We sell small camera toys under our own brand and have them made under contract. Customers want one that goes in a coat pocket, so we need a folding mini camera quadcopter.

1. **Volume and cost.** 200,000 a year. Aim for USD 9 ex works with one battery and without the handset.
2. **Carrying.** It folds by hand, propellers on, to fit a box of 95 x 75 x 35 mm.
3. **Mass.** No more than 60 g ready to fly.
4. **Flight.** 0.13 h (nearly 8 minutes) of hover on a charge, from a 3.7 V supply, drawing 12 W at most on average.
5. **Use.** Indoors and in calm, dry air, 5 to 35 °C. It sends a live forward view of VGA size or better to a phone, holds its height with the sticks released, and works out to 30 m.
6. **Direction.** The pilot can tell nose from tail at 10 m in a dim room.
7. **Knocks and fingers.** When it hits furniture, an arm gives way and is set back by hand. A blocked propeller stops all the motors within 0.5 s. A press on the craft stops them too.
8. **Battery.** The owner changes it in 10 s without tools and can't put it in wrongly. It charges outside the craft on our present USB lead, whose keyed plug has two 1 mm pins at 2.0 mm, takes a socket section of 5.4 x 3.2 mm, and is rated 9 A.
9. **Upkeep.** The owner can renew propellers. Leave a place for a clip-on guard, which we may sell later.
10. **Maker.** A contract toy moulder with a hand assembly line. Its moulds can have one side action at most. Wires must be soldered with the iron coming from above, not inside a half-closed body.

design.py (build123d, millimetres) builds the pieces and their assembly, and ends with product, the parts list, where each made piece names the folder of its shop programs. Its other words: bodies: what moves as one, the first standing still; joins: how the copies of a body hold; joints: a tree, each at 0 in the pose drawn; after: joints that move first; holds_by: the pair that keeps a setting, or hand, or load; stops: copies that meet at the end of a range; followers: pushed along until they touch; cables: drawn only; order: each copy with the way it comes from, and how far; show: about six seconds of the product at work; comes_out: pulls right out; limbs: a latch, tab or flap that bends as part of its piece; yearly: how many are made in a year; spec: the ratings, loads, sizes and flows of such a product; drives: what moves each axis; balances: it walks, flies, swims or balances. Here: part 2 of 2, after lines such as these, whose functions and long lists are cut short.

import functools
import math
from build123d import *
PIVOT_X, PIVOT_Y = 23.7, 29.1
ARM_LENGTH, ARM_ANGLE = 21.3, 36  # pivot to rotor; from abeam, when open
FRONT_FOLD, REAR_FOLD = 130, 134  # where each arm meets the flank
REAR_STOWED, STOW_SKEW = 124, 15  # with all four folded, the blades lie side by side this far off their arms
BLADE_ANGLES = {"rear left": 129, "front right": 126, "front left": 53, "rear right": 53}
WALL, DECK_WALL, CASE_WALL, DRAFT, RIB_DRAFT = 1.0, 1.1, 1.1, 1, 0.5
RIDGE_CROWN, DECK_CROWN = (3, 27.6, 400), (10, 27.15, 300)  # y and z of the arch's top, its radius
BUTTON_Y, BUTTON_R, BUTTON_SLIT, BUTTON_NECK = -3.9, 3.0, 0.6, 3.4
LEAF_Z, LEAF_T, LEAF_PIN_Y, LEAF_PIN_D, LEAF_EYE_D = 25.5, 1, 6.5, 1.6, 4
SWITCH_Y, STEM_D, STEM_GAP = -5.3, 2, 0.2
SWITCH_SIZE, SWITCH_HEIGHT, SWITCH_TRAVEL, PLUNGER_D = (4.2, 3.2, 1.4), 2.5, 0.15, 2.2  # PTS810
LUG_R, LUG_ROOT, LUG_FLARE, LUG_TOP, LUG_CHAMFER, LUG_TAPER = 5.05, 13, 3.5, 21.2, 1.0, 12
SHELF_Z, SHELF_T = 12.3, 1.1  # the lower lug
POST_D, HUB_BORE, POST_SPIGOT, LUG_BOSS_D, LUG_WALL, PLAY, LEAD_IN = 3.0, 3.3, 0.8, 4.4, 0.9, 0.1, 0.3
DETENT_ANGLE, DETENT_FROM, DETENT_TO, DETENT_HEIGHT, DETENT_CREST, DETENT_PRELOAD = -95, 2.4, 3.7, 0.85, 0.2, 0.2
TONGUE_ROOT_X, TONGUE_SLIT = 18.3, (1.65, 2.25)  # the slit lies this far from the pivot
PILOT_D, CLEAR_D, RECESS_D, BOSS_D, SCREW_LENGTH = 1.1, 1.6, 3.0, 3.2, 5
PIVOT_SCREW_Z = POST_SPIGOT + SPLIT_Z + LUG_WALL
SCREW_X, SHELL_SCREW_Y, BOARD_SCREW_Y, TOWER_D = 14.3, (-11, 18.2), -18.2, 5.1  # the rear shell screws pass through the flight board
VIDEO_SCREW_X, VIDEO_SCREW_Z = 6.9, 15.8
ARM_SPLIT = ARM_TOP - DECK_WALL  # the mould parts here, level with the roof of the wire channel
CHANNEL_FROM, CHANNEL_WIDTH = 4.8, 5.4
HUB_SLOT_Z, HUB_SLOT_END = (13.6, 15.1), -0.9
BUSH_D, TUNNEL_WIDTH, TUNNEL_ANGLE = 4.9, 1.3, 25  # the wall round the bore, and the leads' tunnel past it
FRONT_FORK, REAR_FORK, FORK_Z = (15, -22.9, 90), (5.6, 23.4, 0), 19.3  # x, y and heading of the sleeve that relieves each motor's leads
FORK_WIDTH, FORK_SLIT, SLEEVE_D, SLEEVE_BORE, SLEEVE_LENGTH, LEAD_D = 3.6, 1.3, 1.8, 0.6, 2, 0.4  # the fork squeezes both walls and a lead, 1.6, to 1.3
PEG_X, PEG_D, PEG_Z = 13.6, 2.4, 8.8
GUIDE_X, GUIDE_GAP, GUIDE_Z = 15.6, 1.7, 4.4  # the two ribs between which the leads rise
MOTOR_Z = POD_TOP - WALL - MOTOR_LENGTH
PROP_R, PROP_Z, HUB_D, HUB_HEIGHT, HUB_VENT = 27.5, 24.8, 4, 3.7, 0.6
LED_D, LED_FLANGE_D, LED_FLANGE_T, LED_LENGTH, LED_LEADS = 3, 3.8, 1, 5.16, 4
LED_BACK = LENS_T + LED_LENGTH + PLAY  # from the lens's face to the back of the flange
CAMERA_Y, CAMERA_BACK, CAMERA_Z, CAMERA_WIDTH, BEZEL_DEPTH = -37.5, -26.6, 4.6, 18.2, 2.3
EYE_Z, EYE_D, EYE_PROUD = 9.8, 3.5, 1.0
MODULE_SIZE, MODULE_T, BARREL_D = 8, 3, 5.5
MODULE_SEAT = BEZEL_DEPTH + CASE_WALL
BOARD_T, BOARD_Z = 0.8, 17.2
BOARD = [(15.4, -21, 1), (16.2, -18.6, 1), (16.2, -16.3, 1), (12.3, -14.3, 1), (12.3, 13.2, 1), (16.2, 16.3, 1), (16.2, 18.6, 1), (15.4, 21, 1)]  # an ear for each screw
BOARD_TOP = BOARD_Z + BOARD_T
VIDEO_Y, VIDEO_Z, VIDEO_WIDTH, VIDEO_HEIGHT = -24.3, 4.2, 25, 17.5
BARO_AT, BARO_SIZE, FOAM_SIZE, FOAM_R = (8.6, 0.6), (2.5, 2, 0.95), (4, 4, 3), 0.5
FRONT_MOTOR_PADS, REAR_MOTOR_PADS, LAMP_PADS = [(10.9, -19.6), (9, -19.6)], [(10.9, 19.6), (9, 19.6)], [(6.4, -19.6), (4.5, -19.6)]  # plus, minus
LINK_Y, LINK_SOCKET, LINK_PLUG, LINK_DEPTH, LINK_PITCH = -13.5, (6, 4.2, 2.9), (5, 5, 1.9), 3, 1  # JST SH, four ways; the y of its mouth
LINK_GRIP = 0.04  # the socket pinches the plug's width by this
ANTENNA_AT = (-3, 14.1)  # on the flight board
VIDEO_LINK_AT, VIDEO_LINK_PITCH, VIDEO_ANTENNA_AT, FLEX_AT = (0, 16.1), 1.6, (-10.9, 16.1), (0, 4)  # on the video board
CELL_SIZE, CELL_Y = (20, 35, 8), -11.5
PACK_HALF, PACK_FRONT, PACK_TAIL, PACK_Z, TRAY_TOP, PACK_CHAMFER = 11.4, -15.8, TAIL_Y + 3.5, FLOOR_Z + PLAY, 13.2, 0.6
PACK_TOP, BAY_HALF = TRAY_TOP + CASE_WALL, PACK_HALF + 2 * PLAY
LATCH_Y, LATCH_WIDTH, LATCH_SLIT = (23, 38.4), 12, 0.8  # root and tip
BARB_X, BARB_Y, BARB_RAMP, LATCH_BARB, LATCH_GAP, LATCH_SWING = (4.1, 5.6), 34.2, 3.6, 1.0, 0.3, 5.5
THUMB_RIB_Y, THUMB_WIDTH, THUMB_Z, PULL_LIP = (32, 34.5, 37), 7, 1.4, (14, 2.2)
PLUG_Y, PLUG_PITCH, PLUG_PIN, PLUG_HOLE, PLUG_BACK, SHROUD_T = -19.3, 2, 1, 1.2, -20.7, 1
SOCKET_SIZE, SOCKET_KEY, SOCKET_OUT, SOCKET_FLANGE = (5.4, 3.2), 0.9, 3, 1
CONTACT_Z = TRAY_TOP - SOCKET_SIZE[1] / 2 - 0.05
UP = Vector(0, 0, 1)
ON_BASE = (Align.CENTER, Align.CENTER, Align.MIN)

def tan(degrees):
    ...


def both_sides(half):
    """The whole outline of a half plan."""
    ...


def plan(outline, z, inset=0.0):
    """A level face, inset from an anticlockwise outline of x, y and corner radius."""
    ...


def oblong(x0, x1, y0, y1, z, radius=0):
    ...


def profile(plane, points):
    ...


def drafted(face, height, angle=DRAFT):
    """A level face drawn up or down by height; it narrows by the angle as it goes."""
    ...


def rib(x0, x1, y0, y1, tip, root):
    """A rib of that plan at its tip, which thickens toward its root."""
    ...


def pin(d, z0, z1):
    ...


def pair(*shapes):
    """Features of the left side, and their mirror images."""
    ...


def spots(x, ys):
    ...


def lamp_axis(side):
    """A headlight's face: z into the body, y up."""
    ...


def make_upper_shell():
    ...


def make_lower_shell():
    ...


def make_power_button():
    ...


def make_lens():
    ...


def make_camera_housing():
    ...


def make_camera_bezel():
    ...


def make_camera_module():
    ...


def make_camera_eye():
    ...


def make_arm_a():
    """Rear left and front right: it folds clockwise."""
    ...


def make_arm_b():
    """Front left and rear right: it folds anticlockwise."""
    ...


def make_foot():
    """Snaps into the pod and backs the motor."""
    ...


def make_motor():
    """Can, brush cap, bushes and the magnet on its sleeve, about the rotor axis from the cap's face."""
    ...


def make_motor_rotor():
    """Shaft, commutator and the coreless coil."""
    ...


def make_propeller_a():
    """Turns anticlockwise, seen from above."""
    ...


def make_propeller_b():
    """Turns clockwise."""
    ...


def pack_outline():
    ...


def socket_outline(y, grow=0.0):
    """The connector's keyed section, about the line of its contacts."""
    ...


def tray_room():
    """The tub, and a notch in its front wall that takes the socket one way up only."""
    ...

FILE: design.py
def make_battery_tray():
    (root, tip), half, cell_end, bed = LATCH_Y, LATCH_WIDTH / 2, CELL_Y + CELL_SIZE[1] + 0.5, PACK_Z + CASE_WALL / 2
    barb = profile(Plane.YZ.offset(BARB_X[0]), [(BARB_Y - BARB_RAMP, PACK_Z), (BARB_Y - 0.7, PACK_Z - LATCH_BARB), (BARB_Y, PACK_Z - LATCH_BARB), (BARB_Y, PACK_Z)])
    partition = PACK_FRONT + CASE_WALL + SOCKET_FLANGE + PLAY
    with BuildPart() as tray:
        add(drafted(plan(pack_outline(), TRAY_TOP), PACK_Z - TRAY_TOP, RIB_DRAFT))
        chamfer(tray.edges().group_by(Axis.Z)[0], PACK_CHAMFER)
        add(tray_room(), mode=Mode.SUBTRACT)
        with BuildSketch(Plane.XY.offset(PACK_Z)):  # the latch is a tongue of the floor
            Polygon(*both_sides([(half + LATCH_SLIT, root), (half + LATCH_SLIT, tip + LATCH_SLIT)]), align=None)
            Polygon(*both_sides([(half, root), (half, tip)]), align=None, mode=Mode.SUBTRACT)
        extrude(amount=CASE_WALL, mode=Mode.SUBTRACT)
        add(pair(Solid.extrude(barb, Vector(BARB_X[1] - BARB_X[0], 0, 0))))
        for y in THUMB_RIB_Y:  # they stand proud of the belly: the thumb lifts the latch and draws the pack by them
            ridge = rib(-THUMB_WIDTH / 2, THUMB_WIDTH / 2, y - 0.55, y + 0.55, THUMB_Z, PACK_Z)
            add(ridge.fillet(0.3, ridge.edges().group_by(Axis.Z)[0]))
        add(rib(-SOCKET_SIZE[0] / 2 - 1, SOCKET_SIZE[0] / 2 + 1, partition, partition + CASE_WALL, TRAY_TOP - 0.3, bed))  # backs the socket, and parts it from the cell
        add(pair(rib(half + LATCH_SLIT + 0.2, PACK_HALF - 0.6, cell_end, cell_end + CASE_WALL, PACK_Z + 5, bed)))  # backs the cell
    return tray.part


def make_battery_lid():
    (root, tip), (lip_width, lip_height), lip_y = LATCH_Y, PULL_LIP, PACK_TAIL - PACK_CHAMFER - 0.05
    with BuildPart() as lid:
        extrude(plan(pack_outline(), TRAY_TOP), CASE_WALL)
        chamfer(lid.edges().group_by(Axis.Z)[-1], PACK_CHAMFER)
        add(rib(-lip_width / 2, lip_width / 2, lip_y - WALL, lip_y, PACK_TOP + lip_height, PACK_TOP))  # a lip for the forefinger, outside the hull
        fillet(lid.edges().group_by(Axis.Z)[-1], 0.3)
        for y0, y1 in ((PACK_FRONT + CASE_WALL + 0.6, PACK_FRONT + CASE_WALL + 2.4), (28, 34)):  # tongues locate it for the weld
            add(pair(drafted(oblong(PACK_HALF - 2 * CASE_WALL - PLAY, PACK_HALF - CASE_WALL - PLAY, y0, y1, TRAY_TOP), -1.2)))
        add(rib(-3, 3, BARB_Y - 0.5, BARB_Y + 0.5, PACK_Z + CASE_WALL + (BARB_Y + 0.5 - root) * tan(LATCH_SWING), TRAY_TOP))  # stops the latch before it takes a set
    return lid.part


def make_cell():
    """The pouch, with its protection board across the front end."""
    with BuildPart() as cell:
        Box(*CELL_SIZE, align=(Align.CENTER, Align.MIN, Align.MIN))
        fillet(cell.edges().filter_by(Axis.Y), 1.5)
        with Locations((0, 0, 1)):
            Box(17, BOARD_T, CELL_SIZE[2] - 1, align=(Align.CENTER, Align.MAX, Align.MIN))
    return cell.part


def make_battery_socket():
    """About the middle of its mouth. Its flange lies between the tray's wall and partition."""
    length = SOCKET_OUT + CASE_WALL + PLAY
    with BuildPart() as socket:
        extrude(socket_outline(0), length, (0, 1, 0))
        with Locations((0, length, 0)):
            Box(SOCKET_SIZE[0] + 2, SOCKET_FLANGE - PLAY, SOCKET_SIZE[1], align=(Align.CENTER, Align.MIN, Align.CENTER))
        with Locations(Plane.XZ), GridLocations(PLUG_PITCH, 0, 2, 1):
            CounterSinkHole(PLUG_PIN / 2 + 0.02, PLUG_PIN / 2 + LEAD_IN, length)
    return socket.part


def make_battery_plug():
    """A shrouded right-angle header, about the line of its contacts; it hangs from the flight board."""
    floor, mouth, rise = PACK_FRONT - SOCKET_OUT - PLAY, PACK_FRONT - 2 * PLAY, BOARD_Z - CONTACT_Z
    with BuildPart() as plug:
        extrude(socket_outline(PLUG_BACK, SHROUD_T + 1.5 * PLAY), mouth - PLUG_BACK, (0, 1, 0))
        extrude(oblong(-SOCKET_SIZE[0] / 2, SOCKET_SIZE[0] / 2, PLUG_BACK, 2 * PLUG_Y - PLUG_BACK, 0), rise)
        loft([socket_outline(floor, 1.5 * PLAY), socket_outline(mouth - 0.6, 1.5 * PLAY), socket_outline(mouth, 0.6)], ruled=True, mode=Mode.SUBTRACT)
        with GridLocations(PLUG_PITCH, 0, 2, 1):
            with Locations((0, PLUG_Y, rise)):
                Cylinder(PLUG_PIN / 2, BOARD_T + 0.6, align=ON_BASE)
            with Locations(Location((0, floor, 0), (-90, 0, 0))):
                contact = pin(PLUG_PIN, 0, SOCKET_OUT - 0.4)
                add(contact.chamfer(0.25, None, contact.edges().group_by(Axis.Z)[-1]))
    return plug.part


# ======== Electronics
BOARD_SCREWS, VIDEO_SCREWS = spots(SCREW_X, (BOARD_SCREW_Y, SHELL_SCREW_Y[1])), spots(VIDEO_SCREW_X, [VIDEO_SCREW_Z - VIDEO_Z])


def flight_board_outline():
    return plan(both_sides(BOARD), 0)


def make_flight_board():
    with BuildPart() as board:
        extrude(flight_board_outline(), BOARD_T)
        with Locations(*BOARD_SCREWS):
            Hole(CLEAR_D / 2)
        with Locations(*spots(PLUG_PITCH / 2, [PLUG_Y])):
            Hole(PLUG_HOLE / 2)
    return board.part


def video_board_outline():
    return oblong(-VIDEO_WIDTH / 2, VIDEO_WIDTH / 2, 0, VIDEO_HEIGHT, 0, 0.3)


def make_video_board():
    with BuildPart() as board:
        extrude(video_board_outline(), BOARD_T)
        with Locations(*VIDEO_SCREWS):
            Hole(CLEAR_D / 2)
    return board.part


def make_link_plug(width=LINK_PLUG[0]):
    """About the middle of the socket's mouth. Two ribs on its top key it."""
    _, length, height = LINK_PLUG
    with BuildPart() as plug:
        with Locations((0, LINK_DEPTH, 0)):
            Box(width, length, height, align=(Align.CENTER, Align.MAX, Align.CENTER))
            with GridLocations(width - 0.5, 0, 2, 1):
                Box(0.5, length, height / 2 + 0.2, align=(Align.CENTER, Align.MAX, Align.MIN))
    return plug.part


def make_link_socket():
    with BuildPart() as socket:
        Box(*LINK_SOCKET, align=(Align.CENTER, Align.MIN, Align.CENTER))
        add(make_link_plug(LINK_PLUG[0] - LINK_GRIP), mode=Mode.SUBTRACT)
    return socket.part


def make_switch():
    with BuildPart() as switch:
        Box(*SWITCH_SIZE, align=ON_BASE)
        add(pin(PLUNGER_D + 0.06, 0.6, SWITCH_SIZE[2]), mode=Mode.SUBTRACT)
    return switch.part


def make_switch_plunger():
    with BuildPart() as plunger:
        add(pin(PLUNGER_D, 0.6 + SWITCH_TRAVEL, SWITCH_HEIGHT))
    return plunger.part


def make_barometer():
    with BuildPart() as barometer:
        Box(*BARO_SIZE, align=ON_BASE)
    return barometer.part


def make_foam():
    """An open-cell pad, which keeps the propellers' draught from the barometer's port."""
    with BuildPart() as foam:
        with BuildSketch():
            RectangleRounded(*FOAM_SIZE[:2], FOAM_R)
        extrude(amount=FOAM_SIZE[2])
    return foam.part


def make_sleeve():
    with BuildPart() as sleeve:
        Cylinder(SLEEVE_D / 2, SLEEVE_LENGTH)
        Hole(SLEEVE_BORE / 2)
    return sleeve.part


def make_led():
    with BuildPart() as led:
        Cylinder(LED_D / 2, LED_LENGTH, align=ON_BASE)
        fillet(led.edges().group_by(Axis.Z)[-1], LED_D / 2 - 0.01)
        Cylinder(LED_FLANGE_D / 2, LED_FLANGE_T, align=ON_BASE)
        with GridLocations(2.5, 0, 2, 1):
            Box(0.5, 0.5, LED_LEADS, align=(Align.CENTER, Align.CENTER, Align.MAX))
    return led.part


def make_screw():
    """Pan head, 1.4 mm, with a cross recess."""
    with BuildPart() as screw:
        revolve(profile(Plane.XZ, [(0, -SCREW_LENGTH), (0.15, -SCREW_LENGTH), (0.7, 1.1 - SCREW_LENGTH), (0.7, 0), (1.35, 0), (1.35, 0.67), (0.95, 1.16), (0, 1.16)]), Axis.Z)
        with BuildSketch(Plane.XY.offset(0.5)):
            Rectangle(1.4, 0.35)
            Rectangle(0.35, 1.4)
        extrude(amount=1, mode=Mode.SUBTRACT)
    return screw.part


# ======== Places
ARMS = {  # side of x, side of y, hand, copy of that hand
    "rear left": (1, 1, "A", 1), "front right": (-1, -1, "A", 2), "front left": (1, -1, "B", 1), "rear right": (-1, 1, "B", 2)}
CAMERA = Location(Plane((0, CAMERA_Y, EYE_Z), x_dir=(-1, 0, 0), z_dir=(0, 1, 0)))
VIDEO = Pos(0, VIDEO_Y, VIDEO_Z) * Rot(90, 180, 0)
LINK = Pos(0, LINK_Y, BOARD_TOP + LINK_SOCKET[2] / 2)


def arm_place(name):
    sx, sy, *_ = ARMS[name]
    return Location((sx * PIVOT_X, sy * PIVOT_Y), math.degrees(math.atan2(sy * tan(ARM_ANGLE), sx)))


def pod_place(name, z=0.0):
    return arm_place(name) * Pos(ARM_LENGTH, 0, z)


def propeller_place(name):
    return Pos(pod_place(name, PROP_Z).position) * Rot(0, 0, BLADE_ANGLES[name])


def fork_place(name):
    """The middle of a lead sleeve; x is the way of the leads toward the board."""
    sx, sy, *_ = ARMS[name]
    x, y, heading = REAR_FORK if sy > 0 else FRONT_FORK
    return Location((sx * x, y, FORK_Z), heading if sx > 0 else 180 - heading)


def led_place(side):
    return lamp_axis(side) * Pos(0, 0, LED_BACK) * Rot(0, 180, 0)


if __name__ == "__main__":
    arm_a, arm_b, propeller_a, propeller_b = make_arm_a(), make_arm_b(), make_propeller_a(), make_propeller_b()
    foot, motor, rotor, lens, led, screw, sleeve = make_foot(), make_motor(), make_motor_rotor(), make_lens(), make_led(), make_screw(), make_sleeve()
    hand_a, hand_b = list(ARMS)[:2], list(ARMS)[2:]
    assembly = Compound(children=[
        Location() * make_lower_shell(),  # Lower shell-1
        Location() * make_upper_shell(),  # Upper shell-1
        Location() * make_power_button(),  # Power button-1
        *[arm_place(name) * arm_a for name in hand_a],  # Arm A
        *[arm_place(name) * arm_b for name in hand_b],  # Arm B
        *[pod_place(name) * foot for name in ARMS],  # Foot
        *[pod_place(name, MOTOR_Z) * motor for name in hand_a],  # Motor A
        *[pod_place(name, MOTOR_Z) * motor for name in hand_b],  # Motor B
        *[pod_place(name, MOTOR_Z) * rotor for name in hand_a],  # Motor rotor A
        *[pod_place(name, MOTOR_Z) * rotor for name in hand_b],  # Motor rotor B
        *[propeller_place(name) * propeller_a for name in hand_a],  # Propeller A
        *[propeller_place(name) * propeller_b for name in hand_b],  # Propeller B
        *[fork_place(name) * Rot(0, 90, 0) * sleeve for name in ARMS],  # Lead sleeve
        *[lamp_axis(side) * lens for side in (1, -1)],  # Headlight lens
        *[led_place(side) * led for side in (1, -1)],  # LED
        CAMERA * make_camera_housing(),  # Camera housing-1
        CAMERA * make_camera_bezel(),  # Camera bezel-1
        CAMERA * make_camera_module(),  # Camera module-1
        CAMERA * make_camera_eye(),  # Camera lens-1
        VIDEO * make_video_board(),  # Video board-1
        Pos(0, 0, BOARD_Z) * make_flight_board(),  # Flight board-1
        Pos(0, SWITCH_Y, BOARD_TOP) * make_switch(),  # Switch-1
        Pos(0, SWITCH_Y, BOARD_TOP) * make_switch_plunger(),  # Switch plunger-1
        Pos(*BARO_AT, BOARD_TOP) * make_barometer(),  # Barometer-1
        Pos(*BARO_AT, BOARD_TOP + BARO_SIZE[2]) * make_foam(),  # Barometer foam-1
        LINK * make_link_socket(),  # Link socket-1
        LINK * make_link_plug(),  # Link plug-1
        Pos(0, 0, CONTACT_Z) * make_battery_plug(),  # Battery plug-1
        Location() * make_battery_tray(),  # Battery tray-1
        Location() * make_battery_lid(),  # Battery lid-1
        Pos(0, CELL_Y, PACK_Z + CASE_WALL) * make_cell(),  # Cell-1
        Pos(0, PACK_FRONT - SOCKET_OUT, CONTACT_Z) * make_battery_socket(),  # Battery socket-1
        *[arm_place(name) * Pos(0, 0, PIVOT_SCREW_Z) * screw for name in ARMS],  # Pivot screw
        *[Pos(x, y, BOARD_Z - WALL) * Rot(180, 0, 0) * screw for x, y in spots(SCREW_X, SHELL_SCREW_Y)],  # Shell screw
        *[Pos(x, y, BOARD_TOP) * screw for x, y in BOARD_SCREWS[:2]],  # Board screw
        *[VIDEO * Pos(x, y, BOARD_T) * screw for x, y in VIDEO_SCREWS],  # Board screw
    ])


# ======== Wiring
def way(body, point, direction, place=Location()):
    """A point of a cable, and the way it runs there."""
    start = (place * Pos(point)).position
    return [body, list(start), list(((place * Pos(Vector(point) + Vector(direction))).position - start).normalized())]


def motor_lead(name, pole):
    """From the brush cap up between the pod's ribs, along the channel, round the bush, through the hull's notch, a bow of slack and the sleeve, to its pad on the board.
    Folding winds 6.2 mm of the bow onto the bush, at a radius of 2.65."""
    sx, sy, hand, _ = ARMS[name]
    stop, s, z = (1 if hand == "A" else -1), 1 - 2 * pole, HUB_SLOT_Z[0] + 0.5 + 0.5 * pole
    wound, out = BUSH_D / 2 + LEAD_D / 2 + 0.05, tan(TUNNEL_ANGLE)
    on_arm = [((ARM_LENGTH + 0.6, 0.3 * s, MOTOR_Z), (0, 0, -1)), ((ARM_LENGTH - 1.4, 0.3 * s, MOTOR_Z - 2), (-1, 0, 0)), ((GUIDE_X + 2.5, 0.3 * s, MOTOR_Z - 2), (-1, 0, 0)),
              ((GUIDE_X + 0.5, 0.3 * s, MOTOR_Z), (0, 0, 1)), ((GUIDE_X + 0.5, 0.3 * s, 10.5), (0, 0, 1)), ((GUIDE_X - 0.5, 0.7 * s, 13), (-0.5, 0.45 * s, 0.7)),
              ((PEG_X - 1, 1.9 * s, z + 0.2), (-1, 0, 0)), ((CHANNEL_FROM, 1.1 * stop, z), (-1, out * stop, 0)), ((0, wound * stop, z), (-1, 0.12 * stop, 0))]
    (x, y), z, fork_z = (REAR_MOTOR_PADS if sy > 0 else FRONT_MOTOR_PADS)[pole], z - sum(HUB_SLOT_Z) / 2, -s * LEAD_D / 2
    if sy > 0:
        bow = [((18.3, 29.2, 14.6), (-1, -0.55, 0.15)), ((14.8, 27.3, 15.7), (-1, -0.2, 0.3)), ((10.8, 30, 16.7), (-0.4, 1, 0.1)), ((7.3, 33.6, 17.2), (-1, 0, 0.1)), ((2.2, 27, 18.6), (0, -1, 0.15))]
        last = [((x - 0.3, y + 1.6, FORK_Z + 0.3 + z), (0.4, -1, 0))]
    else:
        bow = [((18, -28.9, 14.35), (-1, 0.5, 0)), ((15, -27.9, 13.2), (-0.5, 0.2, -1)), ((12.6, -27.5, 10.2), (-1, 0, 0)), ((10.6, -27.4, 13.4), (0, 0, 1)), ((13, -27, 18.6), (1, 0.3, 0.6))]
        last = [((13.3, -20.2, FORK_Z + 0.3 + z), (-1, 0.1, 0)), ((x + 1.6, y - 0.4, FORK_Z + 0.3 + z), (-1, 0.2, 0))]
    body = lambda p, d: way("body", (sx * p[0], *p[1:]), (sx * d[0], *d[1:]))
    colours = ("red", "blue") if hand == "B" else ("white", "black")
    return {"d": LEAD_D, "finish": f"{colours[pole]} plastic", "through": [
        *[way(f"{name} arm", *p, arm_place(name)) for p in on_arm], *[body((p[0], p[1] - z * (sy < 0), p[2] + z), d) for p, d in bow],
        *[way("body", (end * SLEEVE_LENGTH / 2, 0, fork_z), (1, 0, 0), fork_place(name)) for end in (-1, 1)], *[body(*p) for p in last], body((x, y, BOARD_TOP), (0, 0, -1))]}


def lamp_lead(side, pole):
    """From the LED over the video board to its pad."""
    x, y = LAMP_PADS[pole]
    return {"d": LEAD_D, "finish": ("red plastic", "black plastic")[pole], "through": [
        way("body", (side * (2.5 * pole - 1.25), 0, -LED_LEADS), (0, 0, -1), led_place(side)), way("body", (side * (x - 1.6), VIDEO_Y - 0.5, VIDEO_Z + VIDEO_HEIGHT + 0.7), (0.1 * side, 1, 0.15)),
        way("body", (side * x, y, BOARD_TOP), (0, 0, -1))]}


def link_lead(k, colour):
    """One of four wires from the video board to their plug. They arch under the deck, so that the plug can be drawn."""
    x0, x1 = VIDEO_LINK_PITCH * (k - 1.5), LINK_PITCH * (k - 1.5)
    return {"d": 0.5, "finish": f"{colour} plastic", "through": [
        way("body", (VIDEO_LINK_AT[0] - x0, VIDEO_LINK_AT[1], BOARD_T), (0, 0, 1), VIDEO), way("body", (x0, -20.3, 21.2), (0, 1, 0)), way("body", (x1, LINK_DEPTH - LINK_PLUG[1], 0), (0, 1, 0), LINK)]}


def cell_lead(side, colour):
    """From the socket's flange, past the partition, to the cell's protection board."""
    return {"d": 0.9, "finish": f"{colour} plastic", "through": [
        way("battery", (side * (SOCKET_SIZE[0] / 2 + 1), PACK_FRONT + CASE_WALL + 0.6, CONTACT_Z), (side, 0, 0)), way("battery", (side * 7.7, CELL_Y - BOARD_T - 0.45, CONTACT_Z - 4), (0, 0, -1))]}


def ids(piece, count):
    return [f"{piece}-{k + 1}" for k in range(count)]


def on_arm(name):
    """The copies at one corner: arm, foot, motor, rotor, propeller."""
    _, _, hand, k = ARMS[name]
    return f"Arm {hand}-{k}", f"Foot-{list(ARMS).index(name) + 1}", f"Motor {hand}-{k}", f"Motor rotor {hand}-{k}", f"Propeller {hand}-{k}"


def fold_of(name):
    return REAR_FOLD if ARMS[name][1] > 0 else FRONT_FOLD


def stow(name):
    """The turn that lays a propeller along its arm, before the arm folds."""
    sx, _, hand, _ = ARMS[name]
    return round((1 if hand == "A" else -1) * (arm_place(name).orientation.Z + sx * STOW_SKEW - BLADE_ANGLES[name])) % 180


def tongue(name):
    """5 N a millimetre, and drawn into its notch by the preload. It lets the arm go at 20 to 50 mN m, so that a crash folds it; a stalled motor gives 3.3."""
    sx, sy, *_ = ARMS[name]
    xs, ys = sorted((sx * (TONGUE_ROOT_X + 0.1), sx * (PIVOT_X + LUG_R + 1))), sorted((sy * 17, sy * (PIVOT_Y - sum(TONGUE_SLIT) / 2)))
    return {"name": f"{name} detent", "of": "Lower shell-1", "box": [[xs[0], ys[0], SHELF_Z - SHELF_T - 0.3], [xs[1], ys[1], SHELF_Z + DETENT_HEIGHT + 0.3]],
            "at": [sx * TONGUE_ROOT_X, sy * (PIVOT_Y - 5), SHELF_Z - SHELF_T / 2], "axis": [0, sx, 0], "range": [0, 6]}


GREY, DARK = "#b5b6b8 plastic", "#4a4a4c plastic"
MOTOR_A = "coreless motor 716 3.7 V 2 A, 14000 rpm/V, 0.65 ohm, shaft 1 mm, anticlockwise"
MOTOR_B = "coreless motor 716 3.7 V 2 A, 14000 rpm/V, 0.65 ohm, shaft 1 mm, clockwise"
CAMERA_MODULE = "camera module OV2640 2 MP with JPEG encoder 8 x 8, 2.8 V and 1.2 V, on a 24-way flex 21 long"
SWITCH = "tactile switch PTS810 16 V 50 mA"
BUTTON_PRESS = math.degrees((STEM_GAP + SWITCH_TRAVEL) / (LEAF_PIN_Y - LEAF_EYE_D / 2 - SWITCH_Y + STEM_D / 2))

product = {
    "name": "Folding mini camera quadcopter",
    "yearly": 200000,
    "pieces": {
        "Lower shell": {"folder": "lower_shell", "material": "ABS", "finish": GREY},
        "Upper shell": {"folder": "upper_shell", "material": "ABS", "finish": GREY},
        "Power button": {"folder": "power_button", "material": "ABS", "finish": GREY},
        "Arm A": {"folder": "arm_a", "material": "ABS", "finish": GREY},
        "Arm B": {"folder": "arm_b", "material": "ABS", "finish": GREY},
        "Foot": {"folder": "foot", "material": "ABS", "finish": GREY},
        "Propeller A": {"folder": "propeller_a", "material": "PP", "finish": DARK},
        "Propeller B": {"folder": "propeller_b", "material": "PP", "finish": DARK},
        "Headlight lens": {"folder": "headlight_lens", "material": "PC", "finish": "clear"},
        "Camera housing": {"folder": "camera_housing", "material": "ABS", "finish": "#303032 plastic"},
        "Camera bezel": {"folder": "camera_bezel", "material": "ABS", "finish": GREY},
        "Battery tray": {"folder": "battery_tray", "material": "ABS", "finish": GREY},
        "Battery lid": {"folder": "battery_lid", "material": "ABS", "finish": GREY},
        "Flight board": {"folder": "flight_board", "material": "FR4", "finish": "green plastic"},
        "Video board": {"folder": "video_board", "material": "FR4", "finish": "black plastic"},
        "Barometer foam": {"folder": "barometer_foam", "material": "foam", "finish": "black foam"},
        "Motor A": {"bought": MOTOR_A, "material": "steel", "finish": "nickel", "grams": 2.4},
        "Motor rotor A": {"bought": MOTOR_A, "material": "steel", "finish": "steel", "grams": 0.45},
        "Motor B": {"bought": MOTOR_B, "material": "steel", "finish": "nickel", "grams": 2.4},
        "Motor rotor B": {"bought": MOTOR_B, "material": "steel", "finish": "steel", "grams": 0.45},
        "Lead sleeve": {"bought": "silicone sleeve 0.6 x 1.8 x 2", "material": "silicone", "finish": "black rubber"},
        "LED": {"bought": "LED 3", "finish": "white plastic"},
        "Camera module": {"bought": CAMERA_MODULE, "finish": "black plastic", "grams": 0.4},
        "Camera lens": {"bought": CAMERA_MODULE, "finish": "#1d3a34 plastic", "grams": 0.02},
        "Switch": {"bought": SWITCH, "finish": "steel", "grams": 0.05},
        "Switch plunger": {"bought": SWITCH, "finish": "black plastic", "grams": 0.01},
        "Barometer": {"bought": "barometric sensor BMP280 3 V", "finish": "steel", "grams": 0.01},
        "Link socket": {"bought": "JST SH socket SM04B-SRSS-TB, 4 ways, 1 A", "finish": "white plastic", "grams": 0.08},
        "Link plug": {"bought": "JST SH plug SHR-04V-S, 4 ways, 1 A", "finish": "white plastic", "grams": 0.05},
        "Battery plug": {"bought": "right-angle battery connector BT2.0, keyed and shrouded, 2 pins 1 mm, 9 A, 15 A peak", "finish": "black plastic", "grams": 0.3},
        "Battery socket": {"bought": "battery connector socket BT2.0, keyed, 2 contacts 1 mm, 9 A, 15 A peak", "finish": "black plastic", "grams": 0.15},
        "Cell": {"bought": "lithium polymer cell 802035 3.7 V 500 mAh 25C with protection board, 15 A trip and its own thermistor cut-out", "finish": "aluminium", "grams": 11.5},
        "Pivot screw": {"bought": "TAPPING 1.4x5"},
        "Shell screw": {"bought": "TAPPING 1.4x5"},
        "Board screw": {"bought": "TAPPING 1.4x5"},
    },
    "bodies": {
        "body": ["Lower shell-1", "Upper shell-1"],
        **{f"{name} arm": list(on_arm(name)[:3]) for name in ARMS},
        **{f"{name} propeller": list(on_arm(name)[3:]) for name in ARMS},
        "battery": ["Battery tray-1", "Battery lid-1", "Cell-1", "Battery socket-1"],
        "plunger": ["Switch plunger-1"],
    },
    "joins": [
        *[[on_arm(name)[a], on_arm(name)[b], "press"] for name in ARMS for a, b in ((2, 0), (4, 3))],
        *[[on_arm(name)[1], on_arm(name)[0], "snap"] for name in ARMS],
        *[join for k in (1, 2) for join in ([f"LED-{k}", f"Headlight lens-{k}", "glue"], [f"Headlight lens-{k}", "Lower shell-1", "glue"])],
        ["Power button-1", "Upper shell-1", "glue"], ["Camera module-1", "Camera housing-1", "glue"], ["Camera bezel-1", "Camera housing-1", "glue"],
        ["Switch-1", "Flight board-1", "solder"], ["Battery plug-1", "Flight board-1", "solder"], ["Barometer-1", "Flight board-1", "solder"],
        ["Link socket-1", "Flight board-1", "solder"], ["Link plug-1", "Link socket-1", "press"],
        ["Barometer foam-1", "Barometer-1", "glue"],  # the pad is pressed over the sensor and stuck to the board round it, so the port stays open
        *[[sleeve, "Lower shell-1", "clamp"] for sleeve in ids("Lead sleeve", 4)],  # the fork is stiff, and the sleeve's walls give by 25%
        ["Cell-1", "Battery tray-1", "glue"],  # double-sided tape
        ["Battery lid-1", "Battery tray-1", "weld"],  # ultrasonic; its energy director isn't drawn
    ],
    "joints": [
        # Each arm alone folds to the flank. With all four folded the blades meet, and the rear arms rest at REAR_STOWED, inside their detent.
        # "after" is no lock: a propeller is only turned out of the body's way first
        *[{"name": f"{name} fold", "type": "hinge", "on": "body", "moves": f"{name} arm", "at": list(arm_place(name).position + UP * ARM_SPLIT), "axis": [0, 0, -1 if ARMS[name][2] == "A" else 1],
           "range": [0, fold_of(name)], "after": {f"{name} rotor": stow(name)}, "holds_by": ["Lower shell-1", on_arm(name)[0]]} for name in ARMS],
        *[{"name": f"{name} rotor", "type": "hinge", "on": f"{name} arm", "moves": f"{name} propeller", "at": list(pod_place(name, PROP_Z).position), "axis": [0, 0, 1 if ARMS[name][2] == "A" else -1]} for name in ARMS],
        # The pack's tail is pinched between the latch's ribs and the lid's lip, which lifts the latch, and is drawn out
        {"name": "battery slide", "type": "slide", "on": "body", "moves": "battery", "at": [0, 0, CONTACT_Z], "axis": [0, 1, 0], "range": [0, 57], "comes_out": True, "after": {"battery latch": LATCH_SWING}},
        {"name": "switch", "type": "slide", "on": "body", "moves": "plunger", "at": [0, SWITCH_Y, BOARD_TOP], "axis": [0, 0, -1], "range": [0, SWITCH_TRAVEL]},
    ],
    "limbs": [
        *[tongue(name) for name in ARMS],
        {"name": "battery latch", "of": "Battery tray-1", "box": [[-(LATCH_WIDTH + LATCH_SLIT) / 2, LATCH_Y[0], THUMB_Z - 0.2], [(LATCH_WIDTH + LATCH_SLIT) / 2, LATCH_Y[1] + LATCH_SLIT / 2, PACK_Z + CASE_WALL + 0.2]],
         "at": [0, LATCH_Y[0], PACK_Z + CASE_WALL / 2], "axis": [1, 0, 0], "range": [0, LATCH_SWING]},
        {"name": "power button", "of": "Power button-1", "box": [[-BUTTON_R - 1, BUTTON_Y - BUTTON_R - 1, BOARD_TOP], [BUTTON_R + 1, LEAF_PIN_Y - LEAF_EYE_D / 2, RIDGE_CROWN[1]]],
         "at": [0, LEAF_PIN_Y - LEAF_EYE_D / 2, LEAF_Z - LEAF_T / 2], "axis": [1, 0, 0], "range": [0, BUTTON_PRESS]},  # no stop of its own: it bends until the switch bottoms
    ],
    "followers": [
        *[{"joint": f"{name} detent", "between": [f"{name} detent", on_arm(name)[0]], "toward": -1} for name in ARMS],
        {"joint": "switch", "between": ["Switch plunger-1", "power button"], "toward": -1},
    ],
    "stops": [
        *[{"joint": f"{name} fold", "at": at, "between": [on_arm(name)[0], shell]} for name in ARMS for at, shell in ((0, "Upper shell-1"), (fold_of(name), "Lower shell-1"))],
        {"joint": "battery slide", "at": 0, "between": ["Battery tray-1", "Lower shell-1"]},
        {"joint": "battery latch", "at": LATCH_SWING, "between": ["battery latch", "Battery lid-1"]},
    ],
    # At 3.7 V a rotor gives 24 g at 27,000 rpm, 1.1 mN m and 1.8 A: 1.8 times the weight in all. It hovers at 20,500 rpm, 0.65 mN m and 1.1 A, and would stall at 3.3 mN m and 5 A.
    "drives": [{"joint": f"{name} rotor", "by": list(on_arm(name)[2:4]), "rated": 0.0011, "peak": 0.0033, "speed": 162000, "brake": False} for name in ARMS],
    "balances": True,
    # Rails, all from the 3.7 V 500 mAh cell, whose protection board trips at 15 A, or when it is hot. The pack is charged outside the craft by a USB charging lead with the same keyed plug.
    #   VBAT, 3 to 4.2 V, 3.2 A in a hover, 7.5 A at full throttle and 11.4 A for a moment on a fresh cell: two 22 AWG leads, socket, plug J1, the flight board's planes.
    #     Each motor hangs between it and its own MOSFET, Q1 to Q4, on two 32 AWG leads. The controller reads each one's shunt, R19 to R22: it holds their sum to 9 A, and stops all four if one takes 3 A for 0.2 s.
    #   VSW, 0.3 A, 0.45 at most: from VBAT through Q5, which the power button closes and the controller holds. It feeds the headlights (14 mA each, through Q7, two leads each) and, by the four-way link, the video board.
    #   +3V0, 40 mA: regulator U5, for the controller, inertial sensor, barometer and radio, all on the flight board and all good down to 2.4 V. The cell is measured against the controller's own reference.
    #   +3V3, 0.2 A, 0.3 for moments: a step-up converter (3.6 V from a cell down to 2 V) and a regulator on the video board, for its Wi-Fi controller, which only passes the camera's JPEG frames on.
    #     That board sheds 0.8 W over the belly's vents.
    #   +2V8, 25 mA, and +1V2, 30 mA: regulators on +3V3, for the camera, by the flex.
    #   A press on the button resets the controller by wire, as its watchdog does: resistors then pull the gates low, the motors stop, and VSW drops on release. There are no brakes or encoders.
    "cables": [
        cell_lead(1, "red"), cell_lead(-1, "black"),
        *[motor_lead(name, pole) for name in ARMS for pole in (0, 1)],
        *[lamp_lead(side, pole) for side in (1, -1) for pole in (0, 1)],
        *[link_lead(k, colour) for k, colour in enumerate(("red", "black", "yellow", "white"))],
        {"d": 0.2, "finish": "orange plastic", "through": [way("body", (0, 1 - MODULE_SIZE / 2, MODULE_SEAT + MODULE_T), (0, 1, 0.6), CAMERA), way("body", (0, -29.8, 13.8), (0, 0, 1)), way("body", (0, -27.5, 16.1), (0, 1, 0)),
                                                           way("body", (0, FLEX_AT[1] + 4.4, -0.9), (0, -1, 0), VIDEO), way("body", (*FLEX_AT, 0), (0, -1, 0.2), VIDEO)]},  # camera flex
        {"d": 0.6, "finish": "white plastic", "through": [way("body", (*ANTENNA_AT, BOARD_TOP), (0, 0, 1)), way("body", (-1.5, 17.5, 21.7), (0.4, 1, 0)), way("body", (0, 30, 21.7), (0, 1, 0)), way("body", (4, 34.7, 21.7), (1, 0, 0)), way("body", (8, 34.7, 21.7), (1, 0, 0))]},  # radio antenna
        {"d": 0.6, "finish": "black plastic", "through": [way("body", (*VIDEO_ANTENNA_AT, 0), (0, 0, -1), VIDEO), way("body", (6.5, -28.2, 22.5), (-1, -0.2, 0.1)), way("body", (-13, -28.4, 22.6), (-1, 0, 0))]},  # Wi-Fi antenna
    ],
    "order": [  # built upright in the lower shell, where all leads are soldered from above; the upper shell carries no wire, and closes it
        {"put": ["Lower shell-1"]},
        # On the bench the flex is locked into its socket, and then the video board is folded onto its bosses
        {"group": "camera", "steps": [{"put": ["Camera housing-1"]}, {"put": ["Camera module-1", "Camera lens-1"], "from": [0, 1, 0], "travel": 15}, {"put": ["Camera bezel-1"], "from": [0, -1, 0], "travel": 8},
                                      {"put": ["Video board-1"], "from": [0, 1, 0], "travel": 10}, {"put": ids("Board screw", 4)[2:], "from": [0, 1, 0], "travel": 10}]},
        {"put": ["@camera"], "from": [0, 0, 1], "travel": 20},
        {"group": "board", "steps": [{"put": ["Flight board-1"]}, {"put": ["Switch-1", "Switch plunger-1"], "from": [0, 0, 1], "travel": 5}, {"put": ["Barometer-1", "Link socket-1"], "from": [0, 0, 1], "travel": 5},
                                     {"put": ["Battery plug-1"], "from": [0, 0, -1], "travel": 5}, {"put": ["Barometer foam-1"], "from": [0, 0, 1], "travel": 5}]},
        {"put": ["@board"], "from": [0, 0, 1], "travel": 15},
        {"put": ids("Board screw", 2), "from": [0, 0, 1], "travel": 10},
        {"put": ["Link plug-1"], "path": [[0, -LINK_DEPTH - 0.1, 0], [0, 0, 8]]},
        *[step for k in (1, 2) for step in (
            {"group": f"lamp {k}", "steps": [{"put": [f"Headlight lens-{k}"]}, {"put": [f"LED-{k}"], "from": list(Plane(lamp_axis(3 - 2 * k)).z_dir), "travel": 6}]},
            {"put": [f"@lamp {k}"], "from": [0, 0, 1], "travel": 10})],
        # Each motor's leads are threaded through the arm's tunnel and the sleeve before the arm is dropped onto its post
        *[step for name in ARMS for step in (
            {"group": name, "steps": [{"put": [on_arm(name)[0]]}, {"put": list(on_arm(name)[2:4]), "from": [0, 0, -1], "travel": 28}, {"put": [on_arm(name)[1]], "from": [0, 0, -1], "travel": 8}]},
            {"put": [f"@{name}"], "from": [0, 0, 1], "travel": 20})],
        {"put": ids("Lead sleeve", 4), "from": [0, 0, 1], "travel": 8},
        {"group": "cover", "steps": [{"put": ["Upper shell-1"]}, {"put": ["Power button-1"], "from": [0, 0, -1], "travel": 14}]},
        {"put": ["@cover"], "from": [0, 0, 1], "travel": 15},
        {"put": ids("Pivot screw", 4), "from": [0, 0, 1], "travel": 10},
        {"put": ids("Shell screw", 4), "from": [0, 0, -1], "travel": 22},
        {"put": ids("Propeller A", 2) + ids("Propeller B", 2), "from": [0, 0, 1], "travel": 8},
        {"group": "pack", "steps": [{"put": ["Battery tray-1"]}, {"put": ["Cell-1"], "from": [0, 0, 1], "travel": 12}, {"put": ["Battery socket-1"], "from": [0, 0, 1], "travel": 6},
                                    {"put": ["Battery lid-1"], "from": [0, 0, 1], "travel": 10}]},
        {"put": ["@pack"], "from": [0, 1, 0], "travel": 58},
    ],
    "show": [
        {"move": {"power button": BUTTON_PRESS}, "seconds": 0.3},
        {"move": {"power button": 0}, "light": True, "seconds": 0.3},
        {"move": {f"{name} rotor": 2160 + stow(name) for name in ARMS}, "seconds": 2.4, "steady": True},
        *[{"move": {f"{end} left fold": angle, f"{end} right fold": angle}, "seconds": 0.8} for end, angle in (("front", FRONT_FOLD), ("rear", REAR_STOWED), ("rear", 0), ("front", 0))],
    ],
    "spec": {"grams": 50, "volts": 3.7, "watts": 12, "run_hours": 0.13},
}
